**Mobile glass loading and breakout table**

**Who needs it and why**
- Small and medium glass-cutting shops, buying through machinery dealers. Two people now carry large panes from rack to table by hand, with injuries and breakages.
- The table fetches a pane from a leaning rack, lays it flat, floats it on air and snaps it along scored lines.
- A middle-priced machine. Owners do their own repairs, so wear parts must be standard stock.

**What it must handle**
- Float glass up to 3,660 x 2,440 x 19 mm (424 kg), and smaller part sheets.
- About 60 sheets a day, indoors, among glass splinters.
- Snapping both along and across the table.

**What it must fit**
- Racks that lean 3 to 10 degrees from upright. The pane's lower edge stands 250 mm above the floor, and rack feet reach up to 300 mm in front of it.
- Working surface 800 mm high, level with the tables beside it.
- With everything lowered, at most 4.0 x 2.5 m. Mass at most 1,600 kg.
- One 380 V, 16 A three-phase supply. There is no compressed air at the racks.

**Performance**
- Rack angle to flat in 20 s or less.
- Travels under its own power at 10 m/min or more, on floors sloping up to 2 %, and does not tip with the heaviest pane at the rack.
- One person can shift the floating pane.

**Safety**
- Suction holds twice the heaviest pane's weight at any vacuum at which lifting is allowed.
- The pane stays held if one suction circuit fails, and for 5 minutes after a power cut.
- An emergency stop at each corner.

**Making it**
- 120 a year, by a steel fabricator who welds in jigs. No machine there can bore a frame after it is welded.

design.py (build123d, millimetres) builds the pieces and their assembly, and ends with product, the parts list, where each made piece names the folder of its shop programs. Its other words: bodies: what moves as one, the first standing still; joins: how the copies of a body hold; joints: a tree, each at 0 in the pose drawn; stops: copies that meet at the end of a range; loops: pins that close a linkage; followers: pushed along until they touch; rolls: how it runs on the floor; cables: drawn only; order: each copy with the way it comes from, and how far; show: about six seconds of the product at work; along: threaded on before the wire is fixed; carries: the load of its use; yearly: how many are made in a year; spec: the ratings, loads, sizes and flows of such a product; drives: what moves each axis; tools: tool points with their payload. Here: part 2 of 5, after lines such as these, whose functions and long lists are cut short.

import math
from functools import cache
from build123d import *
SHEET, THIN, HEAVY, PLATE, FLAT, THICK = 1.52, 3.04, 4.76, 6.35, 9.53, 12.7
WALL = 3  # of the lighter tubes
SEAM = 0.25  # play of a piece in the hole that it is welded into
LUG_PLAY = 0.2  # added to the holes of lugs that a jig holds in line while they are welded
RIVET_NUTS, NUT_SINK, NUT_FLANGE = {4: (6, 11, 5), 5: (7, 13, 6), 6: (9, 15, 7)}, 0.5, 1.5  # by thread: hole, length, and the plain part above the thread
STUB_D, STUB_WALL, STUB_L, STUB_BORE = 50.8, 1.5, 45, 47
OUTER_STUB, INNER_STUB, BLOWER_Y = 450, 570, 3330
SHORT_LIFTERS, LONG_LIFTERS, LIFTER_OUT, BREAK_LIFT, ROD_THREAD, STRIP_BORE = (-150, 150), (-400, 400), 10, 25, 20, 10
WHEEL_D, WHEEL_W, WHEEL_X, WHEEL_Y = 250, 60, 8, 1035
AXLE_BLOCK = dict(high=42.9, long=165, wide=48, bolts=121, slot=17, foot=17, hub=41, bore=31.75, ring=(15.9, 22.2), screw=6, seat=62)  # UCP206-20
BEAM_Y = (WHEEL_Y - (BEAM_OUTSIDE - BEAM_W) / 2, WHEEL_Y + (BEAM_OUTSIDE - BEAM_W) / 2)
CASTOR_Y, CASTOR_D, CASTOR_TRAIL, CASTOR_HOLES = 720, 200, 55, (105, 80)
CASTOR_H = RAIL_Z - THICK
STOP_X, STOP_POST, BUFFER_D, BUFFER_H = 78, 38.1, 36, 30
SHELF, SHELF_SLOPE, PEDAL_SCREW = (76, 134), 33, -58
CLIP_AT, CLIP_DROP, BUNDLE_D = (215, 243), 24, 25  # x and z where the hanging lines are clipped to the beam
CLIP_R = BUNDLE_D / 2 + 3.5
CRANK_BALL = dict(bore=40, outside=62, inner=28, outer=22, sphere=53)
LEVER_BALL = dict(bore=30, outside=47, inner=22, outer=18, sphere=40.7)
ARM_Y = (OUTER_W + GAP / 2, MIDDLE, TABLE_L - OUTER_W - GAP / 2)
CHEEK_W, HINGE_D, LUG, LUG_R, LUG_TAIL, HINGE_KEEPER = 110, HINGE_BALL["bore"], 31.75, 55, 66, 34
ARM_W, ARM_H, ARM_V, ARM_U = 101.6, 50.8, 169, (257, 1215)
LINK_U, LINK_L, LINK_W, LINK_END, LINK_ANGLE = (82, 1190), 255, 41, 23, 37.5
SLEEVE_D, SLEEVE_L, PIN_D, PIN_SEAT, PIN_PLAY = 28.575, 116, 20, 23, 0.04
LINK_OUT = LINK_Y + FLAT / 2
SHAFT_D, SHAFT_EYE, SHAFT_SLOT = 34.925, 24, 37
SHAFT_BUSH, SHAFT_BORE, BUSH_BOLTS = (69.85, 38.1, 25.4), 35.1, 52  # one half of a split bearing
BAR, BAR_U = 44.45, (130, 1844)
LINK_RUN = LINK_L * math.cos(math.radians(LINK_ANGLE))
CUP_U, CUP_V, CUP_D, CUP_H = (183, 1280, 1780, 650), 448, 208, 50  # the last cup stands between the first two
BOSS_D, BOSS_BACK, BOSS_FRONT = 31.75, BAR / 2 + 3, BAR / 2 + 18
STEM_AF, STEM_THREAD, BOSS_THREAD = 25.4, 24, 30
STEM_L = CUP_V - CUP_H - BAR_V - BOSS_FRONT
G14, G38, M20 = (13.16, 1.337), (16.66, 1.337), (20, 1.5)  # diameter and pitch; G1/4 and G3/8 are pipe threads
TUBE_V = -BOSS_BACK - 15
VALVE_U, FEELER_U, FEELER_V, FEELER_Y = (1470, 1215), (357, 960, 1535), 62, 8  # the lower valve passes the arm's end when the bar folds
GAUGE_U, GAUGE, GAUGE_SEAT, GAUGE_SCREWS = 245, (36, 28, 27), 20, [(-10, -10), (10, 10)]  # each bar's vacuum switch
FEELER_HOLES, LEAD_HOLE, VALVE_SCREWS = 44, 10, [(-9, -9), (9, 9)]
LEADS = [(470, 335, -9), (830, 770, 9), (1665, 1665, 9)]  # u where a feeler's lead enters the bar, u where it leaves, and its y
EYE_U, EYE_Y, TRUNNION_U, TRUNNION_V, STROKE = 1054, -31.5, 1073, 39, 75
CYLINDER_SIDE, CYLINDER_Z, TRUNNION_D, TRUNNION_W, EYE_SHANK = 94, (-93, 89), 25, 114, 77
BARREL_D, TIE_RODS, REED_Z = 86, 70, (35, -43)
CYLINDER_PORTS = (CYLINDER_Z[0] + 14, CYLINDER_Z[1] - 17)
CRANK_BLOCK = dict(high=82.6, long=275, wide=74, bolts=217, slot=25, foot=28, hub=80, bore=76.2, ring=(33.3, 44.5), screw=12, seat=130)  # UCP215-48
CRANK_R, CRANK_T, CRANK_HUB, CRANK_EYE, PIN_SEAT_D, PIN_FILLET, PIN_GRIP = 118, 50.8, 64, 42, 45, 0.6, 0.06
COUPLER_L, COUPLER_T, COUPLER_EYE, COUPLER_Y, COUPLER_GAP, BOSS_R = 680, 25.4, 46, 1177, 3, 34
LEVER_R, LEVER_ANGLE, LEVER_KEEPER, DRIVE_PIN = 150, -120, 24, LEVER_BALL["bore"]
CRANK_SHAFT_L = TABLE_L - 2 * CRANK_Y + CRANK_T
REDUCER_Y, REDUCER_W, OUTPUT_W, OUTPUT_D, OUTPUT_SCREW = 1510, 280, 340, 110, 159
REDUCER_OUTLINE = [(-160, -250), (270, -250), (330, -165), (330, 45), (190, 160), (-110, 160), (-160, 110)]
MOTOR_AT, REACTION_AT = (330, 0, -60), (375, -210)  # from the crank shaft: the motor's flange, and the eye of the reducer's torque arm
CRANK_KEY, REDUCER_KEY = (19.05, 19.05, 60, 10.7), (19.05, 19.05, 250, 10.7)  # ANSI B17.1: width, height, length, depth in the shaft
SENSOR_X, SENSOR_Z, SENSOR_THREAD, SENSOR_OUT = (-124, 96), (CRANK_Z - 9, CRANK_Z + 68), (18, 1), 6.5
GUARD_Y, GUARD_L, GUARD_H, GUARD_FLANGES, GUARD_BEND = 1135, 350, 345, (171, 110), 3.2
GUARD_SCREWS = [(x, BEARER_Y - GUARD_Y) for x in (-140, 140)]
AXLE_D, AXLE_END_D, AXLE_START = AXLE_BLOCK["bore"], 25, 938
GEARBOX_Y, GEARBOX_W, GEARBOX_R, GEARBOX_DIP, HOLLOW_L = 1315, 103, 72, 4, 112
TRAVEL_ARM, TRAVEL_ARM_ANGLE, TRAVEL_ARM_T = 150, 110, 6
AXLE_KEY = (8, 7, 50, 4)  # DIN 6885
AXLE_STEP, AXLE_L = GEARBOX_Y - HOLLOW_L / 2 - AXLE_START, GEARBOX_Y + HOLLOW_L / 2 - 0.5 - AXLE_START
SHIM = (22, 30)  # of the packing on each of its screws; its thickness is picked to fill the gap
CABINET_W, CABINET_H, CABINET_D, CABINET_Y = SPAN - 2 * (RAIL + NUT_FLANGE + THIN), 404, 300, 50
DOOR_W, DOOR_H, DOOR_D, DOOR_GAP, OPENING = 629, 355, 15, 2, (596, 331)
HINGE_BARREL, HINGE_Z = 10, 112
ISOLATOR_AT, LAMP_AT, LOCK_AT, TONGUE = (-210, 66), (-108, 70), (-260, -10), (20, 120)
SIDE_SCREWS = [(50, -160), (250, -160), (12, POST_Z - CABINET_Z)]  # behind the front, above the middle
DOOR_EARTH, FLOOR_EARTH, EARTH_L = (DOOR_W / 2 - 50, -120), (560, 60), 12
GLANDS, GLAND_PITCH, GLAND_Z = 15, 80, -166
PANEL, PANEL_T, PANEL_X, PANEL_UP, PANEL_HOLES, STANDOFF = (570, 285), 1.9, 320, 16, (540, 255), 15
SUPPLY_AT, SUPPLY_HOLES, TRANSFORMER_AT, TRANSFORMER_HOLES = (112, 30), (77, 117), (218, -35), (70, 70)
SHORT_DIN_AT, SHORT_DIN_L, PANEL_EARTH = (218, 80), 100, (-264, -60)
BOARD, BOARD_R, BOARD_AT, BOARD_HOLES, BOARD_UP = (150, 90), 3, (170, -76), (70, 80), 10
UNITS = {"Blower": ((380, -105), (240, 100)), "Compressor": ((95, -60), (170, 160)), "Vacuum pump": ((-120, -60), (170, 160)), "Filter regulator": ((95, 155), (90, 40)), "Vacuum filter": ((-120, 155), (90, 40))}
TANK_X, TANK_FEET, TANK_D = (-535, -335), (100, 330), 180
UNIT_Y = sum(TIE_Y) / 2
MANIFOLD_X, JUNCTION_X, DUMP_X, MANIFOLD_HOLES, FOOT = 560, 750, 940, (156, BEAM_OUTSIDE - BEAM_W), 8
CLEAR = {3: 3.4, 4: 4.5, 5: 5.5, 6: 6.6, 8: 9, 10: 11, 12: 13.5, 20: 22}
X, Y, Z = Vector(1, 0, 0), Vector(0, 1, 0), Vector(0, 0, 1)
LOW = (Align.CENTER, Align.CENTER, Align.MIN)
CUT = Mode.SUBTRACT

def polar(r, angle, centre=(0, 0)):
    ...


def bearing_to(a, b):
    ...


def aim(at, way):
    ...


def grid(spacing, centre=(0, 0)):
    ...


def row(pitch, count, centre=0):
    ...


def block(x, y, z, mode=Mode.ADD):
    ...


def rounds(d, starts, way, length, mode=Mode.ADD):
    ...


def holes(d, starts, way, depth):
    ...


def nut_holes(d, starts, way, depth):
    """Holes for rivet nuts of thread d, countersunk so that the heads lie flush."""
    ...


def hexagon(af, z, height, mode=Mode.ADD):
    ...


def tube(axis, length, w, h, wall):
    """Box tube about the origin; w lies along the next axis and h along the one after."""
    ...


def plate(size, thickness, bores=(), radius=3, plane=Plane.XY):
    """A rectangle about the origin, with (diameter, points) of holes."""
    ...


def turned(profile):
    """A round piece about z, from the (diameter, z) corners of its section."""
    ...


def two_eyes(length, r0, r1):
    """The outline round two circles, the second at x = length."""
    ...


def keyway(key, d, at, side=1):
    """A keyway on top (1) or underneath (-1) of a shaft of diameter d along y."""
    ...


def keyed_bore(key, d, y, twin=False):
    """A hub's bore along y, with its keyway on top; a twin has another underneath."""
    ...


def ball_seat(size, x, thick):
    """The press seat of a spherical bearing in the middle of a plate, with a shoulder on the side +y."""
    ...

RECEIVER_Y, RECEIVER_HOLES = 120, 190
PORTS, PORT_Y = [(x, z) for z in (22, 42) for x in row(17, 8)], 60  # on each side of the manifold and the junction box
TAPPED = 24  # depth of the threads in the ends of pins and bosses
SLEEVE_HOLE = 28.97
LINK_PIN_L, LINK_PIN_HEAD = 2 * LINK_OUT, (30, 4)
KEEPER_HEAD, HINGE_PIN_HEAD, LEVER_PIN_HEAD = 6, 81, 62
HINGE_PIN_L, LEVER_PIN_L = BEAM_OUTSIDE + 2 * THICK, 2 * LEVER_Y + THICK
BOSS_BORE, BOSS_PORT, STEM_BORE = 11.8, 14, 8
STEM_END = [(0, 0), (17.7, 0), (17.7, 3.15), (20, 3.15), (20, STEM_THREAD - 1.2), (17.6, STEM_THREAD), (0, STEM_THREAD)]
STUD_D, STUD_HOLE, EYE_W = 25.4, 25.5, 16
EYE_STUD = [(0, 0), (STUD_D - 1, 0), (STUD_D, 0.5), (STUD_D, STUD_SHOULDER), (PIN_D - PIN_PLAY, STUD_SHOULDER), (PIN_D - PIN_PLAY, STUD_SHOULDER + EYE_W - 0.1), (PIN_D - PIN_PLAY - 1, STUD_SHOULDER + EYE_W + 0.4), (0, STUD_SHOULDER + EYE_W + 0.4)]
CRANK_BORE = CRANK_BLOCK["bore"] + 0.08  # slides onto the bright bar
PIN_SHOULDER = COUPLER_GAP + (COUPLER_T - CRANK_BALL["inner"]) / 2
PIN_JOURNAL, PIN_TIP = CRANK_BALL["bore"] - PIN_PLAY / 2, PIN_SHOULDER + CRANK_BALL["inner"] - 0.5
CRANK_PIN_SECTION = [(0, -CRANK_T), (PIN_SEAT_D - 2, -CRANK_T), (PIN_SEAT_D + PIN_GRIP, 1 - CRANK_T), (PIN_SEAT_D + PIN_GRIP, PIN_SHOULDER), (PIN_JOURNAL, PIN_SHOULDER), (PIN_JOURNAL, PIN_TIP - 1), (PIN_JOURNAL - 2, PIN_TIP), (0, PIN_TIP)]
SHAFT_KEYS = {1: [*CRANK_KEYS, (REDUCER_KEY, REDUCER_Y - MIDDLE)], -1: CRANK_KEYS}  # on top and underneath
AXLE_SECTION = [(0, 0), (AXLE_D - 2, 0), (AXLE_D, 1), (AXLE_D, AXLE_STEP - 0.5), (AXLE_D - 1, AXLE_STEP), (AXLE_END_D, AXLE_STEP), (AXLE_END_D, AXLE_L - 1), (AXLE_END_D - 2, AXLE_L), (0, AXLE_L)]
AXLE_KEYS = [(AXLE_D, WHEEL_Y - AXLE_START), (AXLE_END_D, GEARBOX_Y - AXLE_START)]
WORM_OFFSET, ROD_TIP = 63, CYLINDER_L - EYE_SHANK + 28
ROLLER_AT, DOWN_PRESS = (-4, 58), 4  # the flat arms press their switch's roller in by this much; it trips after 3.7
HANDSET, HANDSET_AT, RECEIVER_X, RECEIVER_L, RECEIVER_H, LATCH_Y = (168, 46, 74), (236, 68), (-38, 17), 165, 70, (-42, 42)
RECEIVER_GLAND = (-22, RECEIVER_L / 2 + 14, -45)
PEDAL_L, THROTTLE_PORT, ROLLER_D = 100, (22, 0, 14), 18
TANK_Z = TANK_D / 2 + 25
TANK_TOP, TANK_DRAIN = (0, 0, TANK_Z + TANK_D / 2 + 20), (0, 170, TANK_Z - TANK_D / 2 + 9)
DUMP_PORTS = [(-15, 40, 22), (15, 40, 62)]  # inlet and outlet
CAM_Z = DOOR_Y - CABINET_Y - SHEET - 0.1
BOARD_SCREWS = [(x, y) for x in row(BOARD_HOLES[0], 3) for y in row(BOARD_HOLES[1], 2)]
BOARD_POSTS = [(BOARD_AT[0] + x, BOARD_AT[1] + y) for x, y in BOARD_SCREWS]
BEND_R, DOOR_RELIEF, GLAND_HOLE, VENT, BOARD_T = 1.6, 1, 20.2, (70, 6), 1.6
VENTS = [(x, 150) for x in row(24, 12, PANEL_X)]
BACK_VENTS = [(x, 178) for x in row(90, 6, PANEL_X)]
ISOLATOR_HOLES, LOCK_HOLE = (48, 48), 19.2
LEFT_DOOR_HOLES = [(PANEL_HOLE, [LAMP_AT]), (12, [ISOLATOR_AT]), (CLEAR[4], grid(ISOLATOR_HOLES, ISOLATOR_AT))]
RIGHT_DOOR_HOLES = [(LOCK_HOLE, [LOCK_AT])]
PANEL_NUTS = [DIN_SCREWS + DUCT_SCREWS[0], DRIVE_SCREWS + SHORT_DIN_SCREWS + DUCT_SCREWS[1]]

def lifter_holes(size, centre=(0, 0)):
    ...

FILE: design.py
def make_upper_link():
    with BuildPart() as flat:
        with BuildSketch(Plane.XZ):
            with Locations((LINK_L / 2, 0)):
                RectangleRounded(LINK_L + 2 * LINK_END, LINK_W, 3)
                with GridLocations(LINK_L, 0, 2, 1):
                    Circle(PIN_D / 2, mode=CUT)
        extrude(amount=FLAT / 2, both=True)
    return flat.part


def make_lower_link():
    with BuildPart() as flat:
        with BuildSketch(Plane.XZ):
            RectangleRounded(LINK_L + LINK_END, LINK_W, 3, align=(Align.MIN, Align.CENTER))
            Circle(SHAFT_EYE)
            Circle((SHAFT_D + SEAM) / 2, mode=CUT)
            with Locations((LINK_L, 0)):
                Circle((PIN_D + LUG_PLAY) / 2, mode=CUT)
        extrude(amount=FLAT / 2, both=True)
    return flat.part


def make_link_shaft():
    with BuildPart() as shaft:
        Cylinder(SHAFT_D / 2, ARM_Y[2] - ARM_Y[0] + 2 * LINK_OUT)
    return shaft.part


def sleeve(outside, bore, length, lead=0.5):
    return turned([(bore + 2 * lead, 0), (outside - 2 * lead, 0), (outside, lead), (outside, length - lead), (outside - 2 * lead, length), (bore + 2 * lead, length), (bore, length - lead), (bore, lead)])


def make_pivot_sleeve():
    return sleeve(SLEEVE_D, PIN_SEAT, SLEEVE_L)


def make_shaft_seat():  # welded between an arm's root plates
    with BuildPart() as seat:
        Box(SHAFT_BUSH[0], ARM_W, THICK)
        holes(8, [(x, 0, THICK / 2) for x in row(BUSH_BOLTS, 2)], -Z, THICK)
    return seat.part


def make_shaft_bush():
    """One half of a split bearing; it stands on the split, z = 0"""
    _, wide, high = SHAFT_BUSH
    with BuildPart() as half:
        Box(*SHAFT_BUSH, align=LOW)
        holes(SHAFT_BORE, [(0, -wide / 2, 0)], Y, wide)
        holes(CLEAR[8], [(x, 0, high) for x in row(BUSH_BOLTS, 2)], -Z, high)
        holes(6, [(0, 0, high)], -Z, high)  # for the grease nipple
    return half.part


def headed(d, length, head, thick):
    """The section of a pin that stands on its head's bearing face."""
    return [(0, -thick), (head - 1, -thick), (head, 0.5 - thick), (head, 0), (d, 0), (d, length - 1), (d - 2, length), (0, length)]


def make_link_pin():
    with BuildPart() as pin:
        add(turned(headed(PIN_D - PIN_PLAY, LINK_PIN_L, *LINK_PIN_HEAD)))
        holes(12, [(0, 0, LINK_PIN_L)], -Z, TAPPED)
    return pin.part


def keeper_pin(d, length, head, keeper):
    """A screw through the head keeps the pin in and stops it turning."""
    with BuildPart() as pin:
        add(turned(headed(d - PIN_PLAY, length, head, KEEPER_HEAD)))
        holes(CLEAR[6], [(keeper, 0, 0)], -Z, KEEPER_HEAD)
    return pin.part


def make_hinge_pin():
    return keeper_pin(HINGE_D, HINGE_PIN_L, HINGE_PIN_HEAD, HINGE_KEEPER)


def make_lever_pin():
    return keeper_pin(DRIVE_PIN, LEVER_PIN_L, LEVER_PIN_HEAD, LEVER_KEEPER)


# Cup bars

def cup_bar(leads):
    middle = sum(BAR_U) / 2
    with BuildPart() as bar:
        add(tube("X", BAR_U[1] - BAR_U[0] - 2 * THIN, BAR, BAR, WALL))
        holes(SLEEVE_HOLE, [(u + LINK_RUN - middle, -BAR / 2, 0) for u in LINK_U], Y, BAR)
        holes(STUD_HOLE, [(EYE_U - middle, -BAR / 2, 0)], Y, BAR)
        holes(BOSS_D + SEAM, [(u - middle, 0, BAR / 2) for u in CUP_U], -Z, BAR)
        holes(LEAD_HOLE, [(u - middle, y, BAR / 2) for u, _, y in leads], -Z, WALL)
        holes(LEAD_HOLE, [(u - middle, y, -BAR / 2) for _, u, y in leads], Z, WALL)
        nut_holes(4, [(at + u - middle, -y, -BAR / 2) for at, screws in (*[(valve, VALVE_SCREWS) for valve in VALVE_U], (GAUGE_U, GAUGE_SCREWS)) for u, y in screws], Z, WALL)
    return bar.part


def make_outer_bar():
    return cup_bar(LEADS[:1])


def make_middle_bar():
    return cup_bar(LEADS)


def make_bar_cap():
    return plate((BAR, BAR), THIN, radius=5, plane=Plane.YZ)


def make_cup_boss():
    length = BOSS_BACK + BOSS_FRONT
    return turned([(G14[0], 0), (BOSS_D - 1, 0), (BOSS_D, 0.5), (BOSS_D, length - 0.5), (BOSS_D - 1, length), (20, length), (20, length - BOSS_THREAD), (BOSS_BORE, length - BOSS_THREAD), (BOSS_BORE, BOSS_PORT), (G14[0], BOSS_PORT)])


def make_cup_stem():
    """Hollow, M20 x 1.5 at both ends, with a relief at each shoulder. Hexagon bar gives the spanner its hold"""
    with BuildPart() as stem:
        hexagon(STEM_AF, 0, STEM_L)
        for z, way in ((0, -Z), (STEM_L, Z)):
            with Locations(aim((0, 0, z), way)):
                add(turned(STEM_END))
        holes(STEM_BORE, [(0, 0, -STEM_THREAD)], Z, STEM_L + 2 * STEM_THREAD)
    return stem.part


def make_eye_stud():
    with BuildPart() as stud:
        add(turned(EYE_STUD))
        holes(12, [(0, 0, EYE_STUD[-1][1])], -Z, TAPPED)
    return stud.part


def make_switch_plate():
    low = BAR / 2 - FEELER_V
    with BuildPart() as upright:
        with BuildSketch(Plane.XZ):
            with Locations((0, (low + 16) / 2)):
                RectangleRounded(FEELER_HOLES + 16, 16 - low, 2)
        extrude(amount=-HEAVY)
        holes(4, [(u, 0, 0) for u in row(FEELER_HOLES, 2)], Y, HEAVY)
    return upright.part


# Tilt and travel drives

def make_crank_shaft():
    with BuildPart() as shaft:
        rounds(CRANK_BLOCK["bore"], [(0, -CRANK_SHAFT_L / 2, 0)], Y, CRANK_SHAFT_L)
        for side, keys in SHAFT_KEYS.items():
            for key, y in keys:
                keyway(key, CRANK_BLOCK["bore"], y, side)
    return shaft.part


def make_crank_guard():
    """A channel round the crank's sweep, screwed under the bearer; the coupler leaves by its open end."""
    lower, upper = GUARD_FLANGES
    with BuildPart() as guard:
        with BuildSketch(Plane.YZ):
            with Locations((lower, 0)):
                RectangleRounded(2 * lower, GUARD_H, GUARD_BEND + THIN)
                RectangleRounded(2 * (lower - THIN), GUARD_H - 2 * THIN, GUARD_BEND, mode=CUT)
            with Locations((lower, -GUARD_H / 2), (upper, 0)):
                Rectangle(2 * lower, GUARD_H, align=(Align.MIN, Align.MIN), mode=CUT)
        extrude(amount=GUARD_L / 2, both=True)
        holes(CLEAR[6], [(x, y, -GUARD_H / 2) for x, y in GUARD_SCREWS], Z, THIN)
    return guard.part


def make_crank():
    with BuildPart() as crank:
        with BuildSketch(Plane.XZ):
            add(two_eyes(CRANK_R, CRANK_HUB, CRANK_EYE))
        extrude(amount=CRANK_T / 2, both=True)
        keyed_bore(CRANK_KEY, CRANK_BORE, (-CRANK_T / 2, CRANK_T / 2), twin=True)
        holes(PIN_SEAT_D, [(CRANK_R, -CRANK_T / 2, 0)], Y, CRANK_T)
        holes(10, [(0, 0, 0)], -X, CRANK_HUB)
    return crank.part


def make_crank_pin():
    with BuildPart() as pin:
        add(turned(CRANK_PIN_SECTION))
        fillet(pin.edges().filter_by(GeomType.CIRCLE).filter_by_position(Axis.Z, PIN_SHOULDER - 0.1, PIN_SHOULDER + 0.1).sort_by(SortBy.RADIUS)[0], PIN_FILLET)
        holes(12, [(0, 0, PIN_TIP)], -Z, TAPPED)
    return pin.part


def make_coupler():
    with BuildPart() as coupler:
        with BuildSketch(Plane.XZ):
            with Locations((COUPLER_L / 4, 0)):
                SlotCenterToCenter(COUPLER_L / 2, 2 * COUPLER_EYE)
            with Locations((COUPLER_L / 2, 0)):
                add(two_eyes(COUPLER_L / 2, COUPLER_EYE, BOSS_R))
        extrude(amount=COUPLER_T / 2, both=True)
        ball_seat(CRANK_BALL, 0, COUPLER_T)
        ball_seat(LEVER_BALL, COUPLER_L, COUPLER_T)
    return coupler.part


def make_axle():
    with BuildPart() as axle:
        with Locations(aim((0, 0, 0), Y)):
            add(turned(AXLE_SECTION))
        for d, y in AXLE_KEYS:
            keyway(AXLE_KEY, d, y)
        holes(12, [(0, AXLE_L, 0)], -Y, TAPPED)
    return axle.part


# Cabinet. Its pieces lie about the middle of the front's outer face.

def make_cabinet_shell():
    back, inside = SHEET + CABINET_D, CABINET_W - 2 * SHEET
    with BuildPart() as shell:
        with BuildSketch(Plane.YZ.offset(-inside / 2)):
            RectangleRounded(2 * back, CABINET_H, BEND_R + SHEET)
            RectangleRounded(2 * (back - SHEET), CABINET_H - 2 * SHEET, BEND_R, mode=CUT)
        extrude(amount=inside)
        split(bisect_by=Plane.XZ.offset(-SHEET), keep=Keep.BOTTOM)
        holes(GLAND_HOLE, [(x, back, GLAND_Z) for x in row(GLAND_PITCH, GLANDS)], -Y, SHEET)
        with BuildSketch(Plane.XY):
            with Locations(*VENTS):
                SlotOverall(*VENT, rotation=90)
        extrude(amount=-CABINET_H, mode=CUT)
        with BuildSketch(Plane.XZ):
            with Locations(*BACK_VENTS):
                SlotOverall(*VENT)
        extrude(amount=-back, mode=CUT)
    return shell.part


def make_cabinet_side():  # its wide holes take up what the welded chassis strays
    return plate((CABINET_D, CABINET_H), SHEET, [(CLEAR[8], [(y - SHEET - CABINET_D / 2, z) for y, z in SIDE_SCREWS])], plane=Plane.YZ)


def make_cabinet_shim():  # it drops over its screw
    with BuildPart() as shim:
        with BuildSketch(Plane.YZ.offset(-THIN / 2)):
            RectangleRounded(*SHIM, 2)
            with Locations((0, -SHIM[1] / 2)):
                SlotCenterToCenter(SHIM[1], CLEAR[6], 90, mode=CUT)
        extrude(amount=THIN)
    return shim.part


def make_cabinet_front():
    with BuildPart() as front:
        with BuildSketch(Plane.XZ):
            RectangleRounded(CABINET_W, CABINET_H, 2)
            with GridLocations(2 * PANEL_X, 0, 2, 1):
                RectangleRounded(*OPENING, 8, mode=CUT)
        extrude(amount=-SHEET)
    return front.part


def door(bores):
    """A pan with four flanges and open corners; its face lies on z = 0."""
    outer = BEND_R + SHEET
    with BuildPart() as pan:
        for plane, width, length in ((Plane.XZ, DOOR_W, DOOR_H), (Plane.YZ, DOOR_H, DOOR_W)):
            with BuildSketch(plane):
                with Locations((0, -DOOR_D)):
                    RectangleRounded(width, 2 * DOOR_D, outer)
                    RectangleRounded(width - 2 * SHEET, 2 * (DOOR_D - SHEET), BEND_R, mode=CUT)
                    Rectangle(width, DOOR_D, align=(Align.CENTER, Align.MAX), mode=CUT)
            extrude(amount=length / 2 - outer - DOOR_RELIEF, both=True)
        for d, points in bores:
            holes(d, [(x, y, 0) for x, y in points], -Z, SHEET)
    return pan.part


def make_left_door():
    return door(LEFT_DOOR_HOLES)


def make_right_door():
    return door(RIGHT_DOOR_HOLES)


def make_door_tongue():  # on the left door, under the right one, so that the lock shuts both
    return plate(TONGUE, SHEET, plane=Plane.XZ)


def panel(nuts, screws):
    with BuildPart() as sheet:
        add(plate(PANEL, PANEL_T, [(CLEAR[6], grid(PANEL_HOLES)), (CLEAR[3], screws), (6, [PANEL_EARTH])], radius=5))
        nut_holes(4, [(x, y, PANEL_T / 2) for x, y in nuts], -Z, PANEL_T)
    return sheet.part


def make_control_panel():
    return panel(PANEL_NUTS[0], BOARD_POSTS)


def make_drive_panel():
    return panel(PANEL_NUTS[1], grid(SUPPLY_HOLES, SUPPLY_AT))


def make_relay_board():
    return plate(BOARD, BOARD_T, [(3.2, BOARD_SCREWS)], BOARD_R, plane=Plane.XY.offset(BOARD_T / 2))


# Bought: standard parts

def cap_screw(d, length):
    head, key = {4: (7, 3), 5: (8.5, 4), 6: (10, 5), 8: (13, 6), 10: (16, 8), 12: (18, 10)}[d]
    with BuildPart() as screw:
        add(turned([(0, -length), (d - 0.2 * d, -length), (d, 0.1 * d - length), (d, 0), (head, 0), (head, d), (0, d)]))
        hexagon(key, 0.45 * d, d, CUT)
    return screw.part


def hex_bolt(d, length):
    af, high = {10: (16, 6.4), 12: (18, 7.5), 20: (30, 12.5)}[d]
    with BuildPart() as bolt:
        add(turned([(0, -length), (d - 1.2, -length), (d, 0.6 - length), (d, 0), (0, 0)]))
        hexagon(af, 0, high)
    return bolt.part


def pan_screw(d, length):
    head, high = {3: (5.6, 2.4), 4: (8, 3.1)}[d]
    with BuildPart() as screw:
        add(turned([(0, -length), (d, -length), (d, 0), (head, 0), (head, 0.45 * high), (0.6 * head, high), (0, high)]))
        with Locations((0, 0, high)):
            with PolarLocations(0, 2, angular_range=180):
                Box(0.5 * head, 0.2 * d, high, mode=CUT)
    return screw.part


def countersunk_screw(length):  # M5
    with BuildPart() as screw:
        add(turned([(0, -length), (5, -length), (5, -3.1), (11.2, 0), (0, 0)]))
        hexagon(3, -2, 2, CUT)
    return screw.part


def set_screw(d, length):
    with BuildPart() as screw:
        add(turned([(0, -length), (d - 1.2, -length), (d, 0.6 - length), (d, 0), (0, 0)]))
        hexagon(d / 2, -0.75 * d, d, CUT)
    return screw.part


def nut(d, af, high):
    with BuildPart() as part:
        hexagon(af, 0, high)
        holes(d, [(0, 0, 0)], Z, high)
    return part.part


def lock_nut(d):  # with a nylon ring
    af, body, high = {8: (13, 6.8, 9.2), 10: (16, 8.4, 11.4)}[d]
    with BuildPart() as part:
        add(nut(d, af, body))
        add(turned([(d, body), (0.94 * af, body), (0.8 * af, high), (d, high)]))
    return part.part


def nut_sizes(d, more_grip):
    hole, length, plain = RIVET_NUTS[d]
    return hole, length + more_grip, plain + more_grip


def rivet_nut(d, flanged=False, more_grip=0):
    """The bulge that setting raises behind the wall is left out"""
    hole, length, plain = nut_sizes(d, more_grip)
    head = [(hole - 1.2, NUT_FLANGE), (hole + 4, NUT_FLANGE), (hole + 4, 0), (hole, 0)] if flanged else [(hole - 1.2, 0), (hole + 2 * NUT_SINK, 0), (hole, -NUT_SINK)]
    return turned([*head, (hole, -length), (d, -length), (d, -plain), (hole - 1.2, -plain)])


def make_grease_nipple():  # DIN 71412 A, M6
    with BuildPart() as nipple:
        add(turned([(0, -5.5), (6, -5.5), (6, 0), (4.5, 3), (4.5, 5.5), (6.5, 7.5), (4, 10), (0, 10)]))
        hexagon(7, 0, 3)
    return nipple.part


def parallel_key(key):
    with BuildPart() as part:
        with BuildSketch():
            SlotOverall(key[2], key[0], rotation=90)
        extrude(amount=key[1])
    return part.part


def ball_inner(size):
    """The inner ring of a spherical plain bearing, about z."""
    with BuildPart() as inner:
        Sphere(size["sphere"] / 2 - 0.05)
        Cylinder(size["sphere"], size["inner"], mode=Mode.INTERSECT)
        Cylinder(size["bore"] / 2, size["inner"], mode=CUT)
        chamfer(inner.edges().filter_by(GeomType.CIRCLE).filter_by(lambda edge: abs(2 * edge.radius - size["bore"]) < 0.1), 0.7)
    return inner.part


def ball_outer(size):
    with BuildPart() as outer:
        Cylinder(size["outside"] / 2, size["outer"])
        chamfer(outer.edges().filter_by(GeomType.CIRCLE), 0.6)
        Sphere(size["sphere"] / 2, mode=CUT)
    return outer.part


def pillow_block(size):
    """Housing with the outer ring; the shaft lies along y through the origin."""
    high, hub, race = size["high"], size["hub"], 1.25 * size["bore"] + 2
    with BuildPart() as housing:
        with BuildSketch(Plane.XY.offset(-high)):
            RectangleRounded(size["long"], size["wide"], 0.3 * size["wide"])
            with GridLocations(size["bolts"], 0, 2, 1):
                SlotOverall(size["slot"] + 4, size["slot"], mode=CUT)
        extrude(amount=size["foot"])
        with BuildSketch(Plane.XZ):
            Circle(hub)
            Polygon((-1.08 * hub, size["foot"] - high), (1.08 * hub, size["foot"] - high), (hub, 0), (-hub, 0), align=None)
        extrude(amount=0.32 * size["wide"], both=True)
        rounds(7, [(0, 0, 0)], Vector(0.6, 0, 0.8), hub + 7)  # grease nipple
        holes(race + 0.1, [(0, -size["wide"], 0)], Y, 2 * size["wide"])
        holes(race + 8.1, [(0, -5.05, 0)], Y, 10.1)
        for side in (Y, -Y):
            holes(size["seat"], [side * (0.32 * size["wide"] - 3)], side, 3)
    return housing.part


def pillow_ring(size):
    """The inner ring; its long side, at +y, takes the set screw."""
    race, start = 1.25 * size["bore"] + 2, [(0, -size["ring"][0], 0)]
    with BuildPart() as inner:
        rounds(race, start, Y, sum(size["ring"]))
        rounds(race + 8, [(0, -5, 0)], Y, 10)
        holes(size["bore"], start, Y, sum(size["ring"]))
        holes(size["screw"], [ring_screw_at(size)], -X, race)
    return inner.part


def ring_screw_at(size):
    return Vector(-size["bore"] / 2 + 1, size["ring"][1] - 0.8 * size["screw"], 0)


# Bought: drives

def finned_motor(d, length, flange):
    """An IEC motor with its brake under the cowl; it runs along z from its flange, the terminal box at +y."""
    with BuildPart() as motor:
        rounds(flange, [(0, 0, 0)], Z, 10)
        rounds(0.74 * d, [(0, 0, 10)], Z, 20)
        with BuildSketch(Plane.XY.offset(30)):
            Circle(0.43 * d)
            with PolarLocations(0.45 * d, 20):
                Rectangle(0.1 * d, 3)
        extrude(amount=0.6 * length - 30)
        with Locations((0, 0, 0.6 * length)):
            Cylinder(d / 2, 0.4 * length, align=LOW)
        chamfer(motor.edges().group_by(Axis.Z)[-1], 8)
        block((-0.28 * d, 0.28 * d), (0.3 * d, 0.5 * d + 38), (40, 40 + 0.56 * d))
    return motor.part


def make_drive_wheel():
    hub = BEAM_Y[1] - BEAM_Y[0] - 2 * AXLE_BLOCK["ring"][0]
    with BuildPart() as wheel:
        rounds(WHEEL_D - 16, [(0, -WHEEL_W / 2, 0)], Y, WHEEL_W)
        for side in (Y, -Y):
            holes(WHEEL_D - 36, [side * 8], side, WHEEL_W / 2)
        with Locations(*[Rot(0, a, 0) for a in (20, 80, 140)]):
            Box(WHEEL_D - 30, 36, 7)
        rounds(50, [(0, -hub / 2, 0)], Y, hub)
        keyed_bore(AXLE_KEY, AXLE_D, (-hub / 2, hub / 2))
    return wheel.part


def make_tread():
    with BuildPart() as tread:
        rounds(WHEEL_D, [(0, -WHEEL_W / 2, 0)], Y, WHEEL_W)
        fillet(tread.edges().filter_by(GeomType.CIRCLE), 3)
        holes(WHEEL_D - 16, [(0, -WHEEL_W / 2, 0)], Y, WHEEL_W)
    return tread.part


def make_travel_gearbox():
    with BuildPart() as box:
        block((-GEARBOX_R, GEARBOX_R), (-GEARBOX_W / 2, GEARBOX_W / 2), (-GEARBOX_R, 102))
        chamfer(box.edges().filter_by(Axis.Y), 12)
        for side in (Y, -Y):
            holes(80, [side * (GEARBOX_W / 2 - 4)], side, 4)
        rounds(76, [(GEARBOX_R, 0, WORM_OFFSET)], X, 15)
        rounds(105, [(GEARBOX_R + 15, 0, WORM_OFFSET)], X, 8)
        holes(45.1, [(0, -GEARBOX_W / 2, 0)], Y, GEARBOX_W)
        holes(70.1, [(0, -12.05, 0)], Y, 24.1)
    return box.part


def make_travel_output():
    with BuildPart() as shaft:
        rounds(45, [(0, -HOLLOW_L / 2, 0)], Y, HOLLOW_L)
        rounds(70, [(0, -12, 0)], Y, 24)  # the worm wheel's hub
        keyed_bore(AXLE_KEY, AXLE_END_D, (-HOLLOW_L / 2, HOLLOW_L / 2))
    return shaft.part


def make_travel_arm():
    """The torque arm that is sold on the gearbox's side."""
    with BuildPart() as arm:
        with BuildSketch(Plane.XZ):
            add(two_eyes(TRAVEL_ARM, 55, 15))
            Circle(40, mode=CUT)
            with Locations((TRAVEL_ARM, 0)):
                Circle(CLEAR[10] / 2, mode=CUT)
        extrude(amount=TRAVEL_ARM_T / 2, both=True)
    return arm.part


def make_castor_plate():
    with BuildPart() as top:
        with Locations((0, 0, -3)):
            add(plate((140, 110), 6, [(CLEAR[10], grid(CASTOR_HOLES))], radius=10))
        rounds(80, [(0, 0, -6)], -Z, 8)
        rounds(20, [(0, 0, -6)], -Z, 24)
        rounds(30, [(0, 0, -28.1)], -Z, 4)
    return top.part


def make_castor_fork():
    axle = CASTOR_D / 2 - CASTOR_H
    with BuildPart() as fork:
        with BuildSketch(Plane.XZ):
            with Locations((-CASTOR_TRAIL, axle)):
                Circle(20)
            Polygon((43, -22), (-43, -22), (-CASTOR_TRAIL - 19, axle + 5), (-CASTOR_TRAIL + 16, axle - 12), align=None)
        extrude(amount=36, both=True)
        block((-200, 200), (-30, 30), (-28, -CASTOR_H), CUT)
        rounds(86, [(0, 0, -14.1)], -Z, 7.9)
        holes(20.1, [(0, 0, 0)], -Z, 30)
        rounds(20, [(-CASTOR_TRAIL, -44, axle)], Y, 88)
    return fork.part


def make_castor_wheel():
    with BuildPart() as wheel:
        rounds(CASTOR_D, [(0, -25, 0)], Y, 50)
        fillet(wheel.edges().filter_by(GeomType.CIRCLE), 6)
        for side in (Y, -Y):
            holes(CASTOR_D - 50, [side * 8], side, 20)
        rounds(52, [(0, -29.8, 0)], Y, 59.6)
        holes(20.1, [(0, -30, 0)], Y, 60)
    return wheel.part


def make_reducer():
    """It rides on the crank shaft by its hollow shaft; the eye of its torque arm keeps it from turning."""
    x, z = REACTION_AT
    with BuildPart() as case:
        with BuildSketch(Plane.XZ) as outline:
            Polygon(*REDUCER_OUTLINE, align=None)
            fillet(outline.vertices(), 25)
        extrude(amount=REDUCER_W / 2, both=True)
        rounds(230, [(0, -REDUCER_W / 2 - 8, 0)], Y, REDUCER_W + 16)  # bearing covers
        rounds(120, [(205, -REDUCER_W / 2 - 5, MOTOR_AT[2])], Y, REDUCER_W + 10)
        with BuildSketch(Plane.XZ):
            with Locations(Location((x, z), 180)):
                add(two_eyes(160, BOSS_R, 39))
        extrude(amount=COUPLER_T / 2, both=True)
        holes(DRIVE_PIN + LUG_PLAY, [(x, -COUPLER_T / 2, z)], Y, COUPLER_T)
        holes(OUTPUT_D + 0.1, [(0, -OUTPUT_W / 2, 0)], Y, OUTPUT_W)
        holes(160.1, [(0, -40.05, 0)], Y, 80.1)
    return case.part


def make_reducer_output():
    with BuildPart() as shaft:
        rounds(OUTPUT_D, [(0, -OUTPUT_W / 2, 0)], Y, OUTPUT_W)
        rounds(160, [(0, -40, 0)], Y, 80)  # the last wheel's hub
        keyed_bore(REDUCER_KEY, CRANK_BORE, (-OUTPUT_W / 2, OUTPUT_W / 2))
        holes(10, [(0, OUTPUT_SCREW, 0)], -X, OUTPUT_D)
    return shaft.part


def make_brake_resistor():
    with BuildPart() as resistor:
        foot_plate((MANIFOLD_HOLES[0], 0), 6)
        block((-68, 68), (-20, 20), (FOOT, FOOT + 60))
        with Locations(*[(0, y, z) for y in (-20, 20) for z in row(8, 6, FOOT + 30)]):
            Box(136, 5, 4, mode=CUT)  # fins
    return resistor.part


def make_proximity_switch():
    with BuildPart() as switch:
        rounds(18, [(0, 0, -SENSOR_OUT)], Z, 55)
        hexagon(24, 0, 4)
    return switch.part


def make_buffer():
    return turned([(0, -9), (8, -9), (8, 0), (BUFFER_D, 0), (BUFFER_D, BUFFER_H - 3), (BUFFER_D - 6, BUFFER_H), (0, BUFFER_H)])


# Bought: on the arms

def make_cylinder():
    """The origin is the trunnion's axis; the rod points along z and the ports face x."""
    (back, front), half, rods = CYLINDER_Z, CYLINDER_SIDE / 2, grid((TIE_RODS, TIE_RODS))
    with BuildPart() as body:
        block((-half, half), (-half, half), (back, back + 28))
        block((-half, half), (-half, half), (front - 35, front))
        chamfer(body.edges().filter_by(Axis.Z), 3)
        rounds(BARREL_D, [(0, 0, back + 28)], Z, front - back - 63)
        rounds(10, [(x, y, back + 28) for x, y in rods], Z, front - back - 63)
        for z, way in ((back, Z), (front, -Z)):
            holes(17, [(x, y, z) for x, y in rods], way, 6)
            rounds(14, [(x, y, z) for x, y in rods], way, 6)  # the tie rods' sleeve nuts
            holes(8.5, [(x, y, z) for x, y in rods], way, 6)
        holes(45, [(0, 0, back)], Z, 3)
        rounds(40, [(0, 0, front)], Z, 10)
        holes(80, [(0, 0, back + 28)], Z, front - back - 63)
        holes(25.1, [(0, 0, front - 35)], Z, 45)
        holes(G38[0], [(half, 0, z) for z in CYLINDER_PORTS], -X, 10)
        holes(8, [(half, -24, z) for z in CYLINDER_PORTS], -X, 3)  # cushion screws
    return body.part


def make_trunnion():
    """114 across the shoulders, as an SC 80's. Its pins are sawn off at the brackets to clear the table's slot"""
    with BuildPart() as yoke:
        with BuildSketch(Plane.XY.offset(-17)):
            RectangleRounded(104, TRUNNION_W, 10)
            Circle(BARREL_D / 2, mode=CUT)
            with GridLocations(TIE_RODS, TIE_RODS, 2, 2):
                Circle(5, mode=CUT)
        extrude(amount=34)
        for side in (Y, -Y):
            rounds(TRUNNION_D - 0.06, [side * TRUNNION_W / 2], side, FLAT + 2)
    return yoke.part


def make_reed_switch():
    """Its clip straddles a tie rod at the origin; the barrel lies toward +y"""
    with BuildPart() as switch:
        block((-5, 8), (-8, 8), (-6, 6))
        block((-5, 3), (8, 15), (-12, 12))
        holes(10, [(0, 0, -6)], Z, 12)
        block((-5, 0), (-5, 5), (-6, 6), CUT)
    return switch.part


def make_piston_rod():
    piston = CYLINDER_Z[1] - 35
    return turned([(0, piston - 44), (79.9, piston - 44), (79.9, piston), (25, piston), (25, ROD_TIP - 40), (20, ROD_TIP - 40), (20, ROD_TIP), (0, ROD_TIP)])


def make_rod_end():
    with BuildPart() as eye:
        rounds(48, [(0, -6.5, 0)], Y, 13)
        fillet(eye.edges().filter_by(GeomType.CIRCLE), 2)
        rounds(28, [(0, -EYE_W / 2, 0)], Y, EYE_W)
        block((-12, 12), (-6, 6), (-28, -16))
        rounds(27.5, [(0, 0, -27)], -Z, EYE_SHANK - 27)
        hexagon(30, -EYE_SHANK, 10)
        holes(20, [(0, 0, -EYE_SHANK)], Z, 33)
        holes(PIN_D, [(0, -EYE_W / 2, 0)], Y, EYE_W)
    return eye.part


def make_throttle():
    with BuildPart() as fitting:
        rounds(G38[0], [(0, 0, -8)], Z, 8)
        hexagon(19, 0, 6)
        rounds(17, [(0, 0, 6)], Z, 16)
        rounds(9, [(0, 0, 22)], Z, 12)  # the needle's knob
        rounds(14, [THROTTLE_PORT], -X, THROTTLE_PORT[0])
        holes(8.2, [THROTTLE_PORT], -X, THROTTLE_PORT[0])
        holes(8.2, [(0, 0, -8)], Z, 26)
    return fitting.part


def make_cup():
    r = CUP_D
    return turned([(20, 0), (40, 0), (44, 13), (r - 46, 15), (r - 14, 20), (r - 8, 25), (r - 8, 30), (r - 13, 31), (r - 13, 34), (r - 8, 35), (r - 8, 38), (r, CUP_H - 3), (r, CUP_H), (r - 22, CUP_H), (r - 36, CUP_H - 6), (r - 44, CUP_H - 18), (50, CUP_H - 18), (46, CUP_H - 15), (8, CUP_H - 15), (8, STEM_THREAD + 2), (20, STEM_THREAD + 2)])


def vacuum_fitting(ends):
    """A push-in elbow or tee, G1/4 for 10 mm tube."""
    height = -TUBE_V - BOSS_BACK
    with BuildPart() as fitting:
        rounds(G14[0], [(0, 0, -8)], Z, 8)
        hexagon(17, 0, 5)
        rounds(14, [(0, 0, 5)], Z, height - 5)
        rounds(18, [(ends[0], 0, height)], X, ends[1] - ends[0])
        holes(10.2, [(ends[0] if ends[0] < -20 else -5, 0, height)], X, 60)
        holes(7, [(0, 0, -8)], Z, height + 8)
    return fitting.part


def make_hand_valve():
    height = -TUBE_V - BAR / 2
    with BuildPart() as valve:
        block((-13, 13), (-13, 13), (0, height + 13))
        rounds(18, [(-28, 0, height)], X, 56)
        holes(10.2, [(-28, 0, height)], X, 56)
        holes(6.1, [(0, 0, height + 13)], -Z, 6.1)
        holes(9.1, [(0, 0, height + 9.1)], -Z, 2.2)
        holes(CLEAR[4], [(u, y, 0) for u, y in VALVE_SCREWS], Z, height + 13)
    return valve.part


def make_vacuum_switch():
    """It lies in the tube behind a bar, with its display on the side"""
    (long, wide, high), height = GAUGE, -TUBE_V - BAR / 2
    with BuildPart() as switch:
        Box(*GAUGE, align=LOW)
        rounds(16, [(-long / 2 - 6, 0, height)], X, long + 12)
        holes(10.2, [(-long / 2 - 6, 0, height)], X, long + 12)
        block((-14, 2), (wide / 2 - 1, wide / 2), (8, high - 4), CUT)
        with Locations(*[(u, y, high) for u, y in GAUGE_SCREWS]):
            CounterBoreHole(CLEAR[4] / 2, 3.7, high - GAUGE_SEAT)
    return switch.part


def make_cable_tie():
    with BuildPart() as tie:
        Cylinder(BUNDLE_D / 2 + 1.2, 4.8)
        block((BUNDLE_D / 2, BUNDLE_D / 2 + 6), (-3, 3), (-3.5, 3.5))
        block((BUNDLE_D / 2, BUNDLE_D / 2 + 12), (-0.6, 0.6), (-2.4, 2.4))
        Cylinder(BUNDLE_D / 2, 8, mode=CUT)
    return tie.part


def make_hose_clip():
    """A lined P-clip round lines that run along x; its foot lies on y = 0."""
    with BuildPart() as clip:
        rounds(2 * CLIP_R, [(-7.5, -CLIP_R, 0)], X, 15)
        block((-7.5, 7.5), (-2, 0), (-CLIP_DROP - 8, 0))
        holes(BUNDLE_D, [(-7.5, -CLIP_R, 0)], X, 15)
        holes(CLEAR[6], [(0, 0, -CLIP_DROP)], -Y, 2)
    return clip.part


def make_valve_knob():
    with BuildPart() as knob:
        Cylinder(8, 5, align=LOW)
        rounds(6, [(0, 0, 0)], -Z, 6)
        rounds(9, [(0, 0, -4)], -Z, 2)
        block((-10, 10), (-3, 3), (5, 14))
    return knob.part


def make_grommet():
    return turned([(5.6, 1.5), (13, 1.5), (14, 0), (LEAD_HOLE, 0), (LEAD_HOLE, -WALL), (11.2, -WALL), (9.5, -WALL - 1.5), (5.6, -WALL - 1.5)])


def make_limit_switch():
    """It is screwed by its face y = 0; the head is at -x, the gland at +x."""
    with BuildPart() as switch:
        block((-31, 31), (-26, 0), (-18, 18))
        chamfer(switch.edges().filter_by(Axis.X), 3)
        block((-55, -31), (-24, -2), (-11, 11))
        block((-27, 27), (-22, -4), (18, 19.5))  # lid
        rounds(5, [(u, -13, 19.5) for u in (-22, 22)], Z, 1.2)
        rounds(4, [(-55, y, z) for y in (-20, -6) for z in (-7, 7)], -X, 1.2)  # the head's screws
        rounds(16, [(31, -13, 0)], X, 16)
        holes(7.1, [(-44, -24, 0)], Y, 16)
        holes(CLEAR[4], [(u, 0, 0) for u in row(FEELER_HOLES, 2)], -Y, 26)
    return switch.part


def make_switch_lever():
    with BuildPart() as lever:
        rounds(16, [(-44, -24.1, 0)], -Y, 8)
        rounds(7, [(-44, -24.1, 0)], Y, 16)
        with BuildSketch(Plane.XZ.offset(28)):
            with Locations(Location((-44, 0), bearing_to((-44, 0), ROLLER_AT))):
                add(two_eyes(math.dist((-44, 0), ROLLER_AT), 6, 5))
                with Locations((34, 0)):
                    SlotOverall(46, 4.5, mode=CUT)  # sets the lever's length
        extrude(amount=3)
        rounds(8, [(-44, -32.1, 0)], -Y, 3)
        rounds(ROLLER_D, [(ROLLER_AT[0], -31, ROLLER_AT[1])], -Y, 7)
    return lever.part

# Bought: air units

def lifter(size):
    side, high = size["side"], size["high"]
    with BuildPart() as body:
        with BuildSketch():
            RectangleRounded(side, side, 6.5)
            with Locations(*lifter_holes(size)):
                Circle(CLEAR[size["screw"]] / 2, mode=CUT)
        extrude(amount=high)
        holes(size["head"], [(x, y, 0) for x, y in lifter_holes(size)], Z, size["sink"])
        rounds(14, [(side / 2, 0, 9)], X, 16)  # push-in fitting
        holes(size["bore"], [(0, 0, 15)], Z, BREAK_LIFT + 14)
        holes(size["rod"] + 0.1, [(0, 0, 20)], Z, high)
    return body.part


def lifter_rod(size):
    top, piston, rod, d = size["high"] + LIFTER_OUT, size["bore"] - 0.1, size["rod"], size["thread"]
    return turned([(0, 15), (piston, 15), (piston, 29), (rod, 29), (rod, top), (d, top), (d, top - ROD_THREAD), (0, top - ROD_THREAD)])


def foot_plate(feet, d=8):
    with Locations((0, 0, FOOT / 2)):
        add(plate((feet[0] + 26, feet[1] + 26), FOOT, [(CLEAR[d], set(grid(feet)))], radius=8))


def make_blower():
    y, z = BLOWER_Y - UNIT_Y - UNITS["Blower"][0][1], 195
    with BuildPart() as blower:
        foot_plate(UNITS["Blower"][1])
        block((-60, 60), (-45, 45), (FOOT, z - 60))
        with Locations(Location(Plane((0, y - 50, z), x_dir=X, z_dir=-Y))):
            add(finned_motor(160, 210, 140))
        with BuildSketch(Plane.XZ.offset(-y)):
            with Locations((0, z)):
                Circle(170)
            with Locations((50, z + 130)):
                Rectangle(100, 80)
        extrude(amount=50, both=True)
        rounds(120, [(0, y + 50, z)], Y, 45)  # inlet with its damper
        holes(110, [(0, y + 20, z)], Y, 75)
        rounds(STUB_D, [(100, y, z + 135)], X, 40)
        holes(STUB_BORE, [(60, y, z + 135)], X, 80)
    return blower.part


def make_piston_pump():
    """An oil-free twin-head pump on rubber feet: sold as a compressor and as a vacuum pump."""
    with BuildPart() as pump:
        foot_plate(UNITS["Compressor"][1])
        rounds(36, [(x, y, FOOT) for x, y in grid((70, 130))], Z, 45)
        rounds(124, [(0, -120, 90)], Y, 240)
        rounds(76, [(0, y, 90) for y in (-78, 78)], Z, 95)
        for y in (-78, 78):
            block((-45, 45), (y - 42, y + 42), (185, 215))
        rounds(18, [(0, -40, 200)], Y, 175)
    return pump.part


def make_tank():
    with BuildPart() as tank:
        rounds(TANK_D, [(0, -160, TANK_Z)], Y, 320)
        fillet(tank.edges().filter_by(GeomType.CIRCLE), 55)
        foot_plate(TANK_FEET)
        for y in (-110, 110):
            block((-50, 50), (y - 10, y + 10), (FOOT, 50))
        rounds(22, [(0, y, TANK_TOP[2]) for y in (-60, 0, 60)], -Z, 24)
        rounds(22, [TANK_DRAIN], -Y, 70)
        holes(G14[0], [TANK_TOP], -Z, 12)
        holes(G14[0], [TANK_DRAIN], -Y, 12)
    return tank.part


def tank_fitting(*body):
    """A G1/4 fitting, from the (diameter, z) corners of what stands above its hexagon."""
    with BuildPart() as fitting:
        add(turned([(0, -9), (G14[0], -9), (G14[0], 8), *body, (0, body[-1][1])]))
        hexagon(17, 0, 8)
    return fitting.part


def make_safety_valve():
    return tank_fitting((16, 8), (16, 38), (8, 42), (8, 46), (14, 46), (14, 52))


def make_drain_cock():
    return tank_fitting((12, 8), (12, 18), (20, 18), (20, 26), (6, 26), (6, 32))


def make_vacuum_gauge():
    return tank_fitting((40, 8), (42, 12), (42, 32), (38, 32), (38, 30))


def make_dump_valve():
    with BuildPart() as valve:
        foot_plate((MANIFOLD_HOLES[0], 0), 6)
        block((-32, 32), (-25, 25), (FOOT, 80))
        block((-14, 14), (-18, 18), (80, 118))  # coil
        rounds(18, DUMP_PORTS, -Y, 15)
        rounds(24, [(32, 0, 45)], X, 32)  # silencer
        rounds(27, [(-32, 0, 58)], -X, 32)  # pressure switch
    return valve.part


def make_filter_unit():
    """A bowl filter on its stand, with a head that holds the regulator or check valve and a gauge."""
    with BuildPart() as unit:
        foot_plate(UNITS["Filter regulator"][1])
        block((-25, 25), (27, 33), (FOOT, 160))
        block((-32, 32), (-27, 27), (115, 160))
        rounds(50, [(0, 0, 35)], Z, 80)
        rounds(38, [(0, 0, 160)], Z, 45)
        rounds(42, [(0, -27, 138)], -Y, 22)
        rounds(16, [(-48, 0, 138)], X, 96)
    return unit.part


def ported_block(high):
    block((-70, 70), (15 - PORT_Y, PORT_Y - 15), (FOOT, high))
    rounds(15, [(x, -PORT_Y, z) for x, z in PORTS], Y, 2 * PORT_Y)


def make_manifold():
    with BuildPart() as manifold:
        foot_plate(MANIFOLD_HOLES, 6)
        ported_block(54)
        stations = row(20, 7)  # reach, a release for each arm, the short breakers, and each long one
        for x in stations:
            block((x - 9, x + 9), (-28, 28), (54, 82))
        for x, side in [(x, 1) for x in stations] + [(stations[0], -1)]:
            block((x - 8, x + 8), (side * 28, side * 56), (57, 80))  # coil
    return manifold.part


def make_junction_box():
    with BuildPart() as box:
        foot_plate(MANIFOLD_HOLES, 6)
        ported_block(66)
    return box.part


# Bought: controls

def make_handset_keys():
    """A rubber mat inside the case; its eight keys and four corner pads come through the face y = 0."""
    long, _, high = HANDSET
    with BuildPart() as keys:
        block((8 - long / 2, long / 2 - 8), (2, 3.5), (6, high - 6))
        with BuildSketch(Plane.XZ.offset(-2)):
            with Locations((27, high / 2)):
                with GridLocations(23, 26, 4, 2):
                    RectangleRounded(18, 20, 6)
            with Locations(*[Location(at, -45 if at[0] * (at[1] - high / 2) > 0 else 45) for at in grid((long - 22, high - 18), (0, high / 2))]):
                SlotOverall(10, 4)
        extrude(amount=4)
    return keys.part


def make_handset():
    long, deep, high = HANDSET
    with BuildPart() as case:
        Box(*HANDSET, align=LOW)
        fillet(case.edges().filter_by(Axis.Y), 9)
        chamfer(case.faces().filter_by(Axis.Y).edges(), 3)
        with BuildSketch(Plane.XZ.offset(8)):
            with Locations((0, high / 2)):
                Rectangle(long + 2, high + 2)
                RectangleRounded(long - 2, high - 2, 8, mode=CUT)
        extrude(amount=1, mode=CUT)  # seam
        rounds(10, [(long / 2, 4, high / 2)], X, 28)  # key
        holes(4, [(-45, -deep / 2, high / 2)], Y, 1)  # lamp
        with Locations((0, -deep / 2, 0)):
            add(make_handset_keys(), mode=CUT)
    return case.part


def make_receiver():
    """It hangs by its face z = 0."""
    with BuildPart() as base:
        block(RECEIVER_X, (-RECEIVER_L / 2, RECEIVER_L / 2), (-RECEIVER_H, 0))
        fillet(base.edges().filter_by(Axis.X), 8)
        block((-12, 12), (-RECEIVER_HOLES / 2 - 10, RECEIVER_HOLES / 2 + 10), (-5, 0))
        for y in LATCH_Y:
            block((RECEIVER_X[0] + 6, RECEIVER_X[0] + 16), (y - 18, y + 18), (0, 3))
        rounds(18, [RECEIVER_GLAND], -Y, 14)
        holes(CLEAR[5], [(0, y, 0) for y in row(RECEIVER_HOLES, 2)], -Z, 5)
    return base.part


def make_receiver_lid():
    front, middle = RECEIVER_X[0] - 26, -RECEIVER_H / 2
    with BuildPart() as lid:
        block((front, RECEIVER_X[0]), (-RECEIVER_L / 2 - 2, RECEIVER_L / 2 + 2), (-RECEIVER_H - 2, 2))
        fillet(lid.edges().filter_by(Axis.X), 9)
        chamfer(lid.faces().sort_by(Axis.X)[0].edges(), 3)
        block((front, front + 6), (-32, 44), (-RECEIVER_H - 2, 2), CUT)  # sunken middle
        for y in LATCH_Y:
            block((RECEIVER_X[0] - 10, RECEIVER_X[0]), (y - 18, y + 18), (2, 5))
        screws = [(front, y, z) for y, z in grid((RECEIVER_L - 18, RECEIVER_H - 18), (0, middle))]
        holes(9, screws, X, 4)
        rounds(7, [(x + 4, y, z) for x, y, z in screws], -X, 2.5)
    return lid.part


def make_pedal():
    half = PEDAL_L / 2
    toe, crown = (-half, 20), (10, 36)
    with BuildPart() as pedal:
        with BuildSketch(Plane.YZ):
            Polygon((-half, 0), (half, 0), (half, crown[1]), crown, toe, align=None)
        extrude(amount=33, both=True)
        with BuildSketch(mode=Mode.PRIVATE) as plan:
            Polygon((-22, -half), (22, -half), (33, -5), (33, half), (-33, half), (-33, -5), align=None)
        extrude(plan.sketch, 50, mode=Mode.INTERSECT)
        fillet(pedal.edges().filter_by(lambda e: e.center().Z > 1), 4)
        with BuildSketch(Plane.XY.offset(8)):
            Rectangle(2 * PEDAL_L, 2 * PEDAL_L)
            add(offset(plan.sketch, -3, mode=Mode.PRIVATE), mode=CUT)
        extrude(amount=2, mode=CUT)  # the gap between base and treadle
        rounds(2.4, [(-15, *polar(s, bearing_to(toe, crown), toe)) for s in row(7, 7, 31)], X, 30)  # ribs
        rounds(7, [(-34.5, half - 12, 17)], X, 69)  # hinge pin
        rounds(10, [(0, half, 16)], Y, 10)  # the lead's sleeve
        block((-8, 8), (PEDAL_SCREW - 7, -half), (0, 4))
        holes(CLEAR[5], [(0, PEDAL_SCREW, 0)], Z, 4)
    return pedal.part


def panel_part(head):
    """A 22 mm button or lamp, from the (diameter, z) corners of its head."""
    return turned([(0, -42), (20, -42), (20, -16), (22, -16), (22, 0), *head])


def make_push_button():
    return panel_part([(29.5, 0), (29.5, 9), (24, 11), (22, 13), (0, 13)])


def make_lamp():
    return panel_part([(29, 0), (29, 4), (27, 9), (20, 12), (0, 12)])


def make_horn():
    return panel_part([(29, 0), (29, 16), (25, 19), (8, 19), (8, 16), (0, 16)])


def make_stop_button():
    return panel_part([(29.5, 0), (29.5, 11), (22, 11), (22, 20), (40, 20), (40, 32), (28, 39), (0, 39)])


def make_isolator_plate():
    with BuildPart() as front:
        with BuildSketch():
            RectangleRounded(64, 64, 4)
            Circle(4.1, mode=CUT)
            with GridLocations(*ISOLATOR_HOLES, 2, 2):
                Circle(CLEAR[4] / 2, mode=CUT)
        extrude(amount=8)
        holes(12.2, [(0, 0, 1.9)], Z, 2.2)
    return front.part


def make_isolator_knob():
    with BuildPart() as knob:
        rounds(54, [(0, 0, 8)], Z, 12)
        rounds(8, [(0, 0, 8)], -Z, 20)
        rounds(12, [(0, 0, 2)], Z, 2)
        with BuildSketch(Plane.XY.offset(20)):
            with Locations((0, -5)):
                SlotOverall(60, 13, rotation=90)
        extrude(amount=16)
    return knob.part


def make_isolator():
    with BuildPart() as switch:
        block((-31, 31), (-31, 31), (-14, 0))
        block((-26, 26), (-29, 29), (-70, -14))
        holes(4, [(x, y, 0) for x, y in grid(ISOLATOR_HOLES)], -Z, 10)
        holes(8.2, [(0, 0, 0)], -Z, 12)
    return switch.part


def make_lock_barrel():
    return turned([(10.1, -16), (19, -16), (19, 0), (38, 0), (36, 8), (26, 12), (10.1, 12)])


def make_lock_handle():
    with BuildPart() as handle:
        add(turned([(4, CAM_Z + 10), (4, CAM_Z), (14, CAM_Z), (14, -16.1), (10, -16.1), (10, 12.1), (24, 12.1), (24, 30), (0, 30), (0, CAM_Z + 10)]))
        with BuildSketch(Plane.XY.offset(21)):
            with Locations(Location((0, 0), -80)):
                add(two_eyes(58, 9, 6))
        extrude(amount=9)
    return handle.part


def make_lock_cam():
    with BuildPart() as cam:
        with BuildSketch():
            with Locations((-19, 0)):
                SlotOverall(56, 18)
            Circle(CLEAR[4] / 2, mode=CUT)
        extrude(amount=-3)
    return cam.part


def make_hinge_foot():
    return turned([(0, -22), (5, -21), (HINGE_BARREL, -17), (HINGE_BARREL, 0), (6, 0), (6, 14), (5, 15), (0, 15)])


def make_hinge_head():
    return turned([(6.1, 0), (HINGE_BARREL, 0), (HINGE_BARREL, 17), (5, 21), (0, 22), (0, 16), (6.1, 16)])


def make_earth_stud():
    return turned([(0, 0), (24, 0), (24, 2), (6, 2), (6, EARTH_L), (0, EARTH_L)])


# Bought: inside the cabinet

def make_panel_stud():
    return turned([(0, 0), (6, 0), (6, 14.4), (4.8, 15), (0, 15)])


def make_gland():
    with BuildPart() as gland:
        add(turned([(0, -9), (20, -9), (20, 0), (23, 0), (23, 20), (16, 26), (0, 26)]))
        hexagon(24, 0, 5)
        holes(12.5, [(0, 0, -9)], Z, 35)
    return gland.part


def make_weld_standoff():
    return turned([(6, 0), (28, 0), (28, 2), (14, 2), (14, STANDOFF), (6, STANDOFF)])


def make_board_standoff():
    with BuildPart() as post:
        hexagon(5.5, 0, BOARD_UP)
        rounds(3, [(0, 0, 0)], -Z, 6)
        holes(3, [(0, 0, BOARD_UP)], -Z, 6)
    return post.part


def din_rail(length):
    """Top-hat rail 35 x 7.5 to EN 60715."""
    half = [(13.5, 0), (13.5, 6.5), (17.5, 6.5), (17.5, 7.5), (12.5, 7.5), (12.5, 1)]
    with BuildPart() as rail:
        with BuildSketch(Plane.YZ):
            Polygon(*half, *[(-y, z) for y, z in half[::-1]], align=None)
        extrude(amount=length / 2, both=True)
        holes(CLEAR[4], [(x, 0, 0) for x in row(length - 24, 2)], Z, 1)
    return rail.part
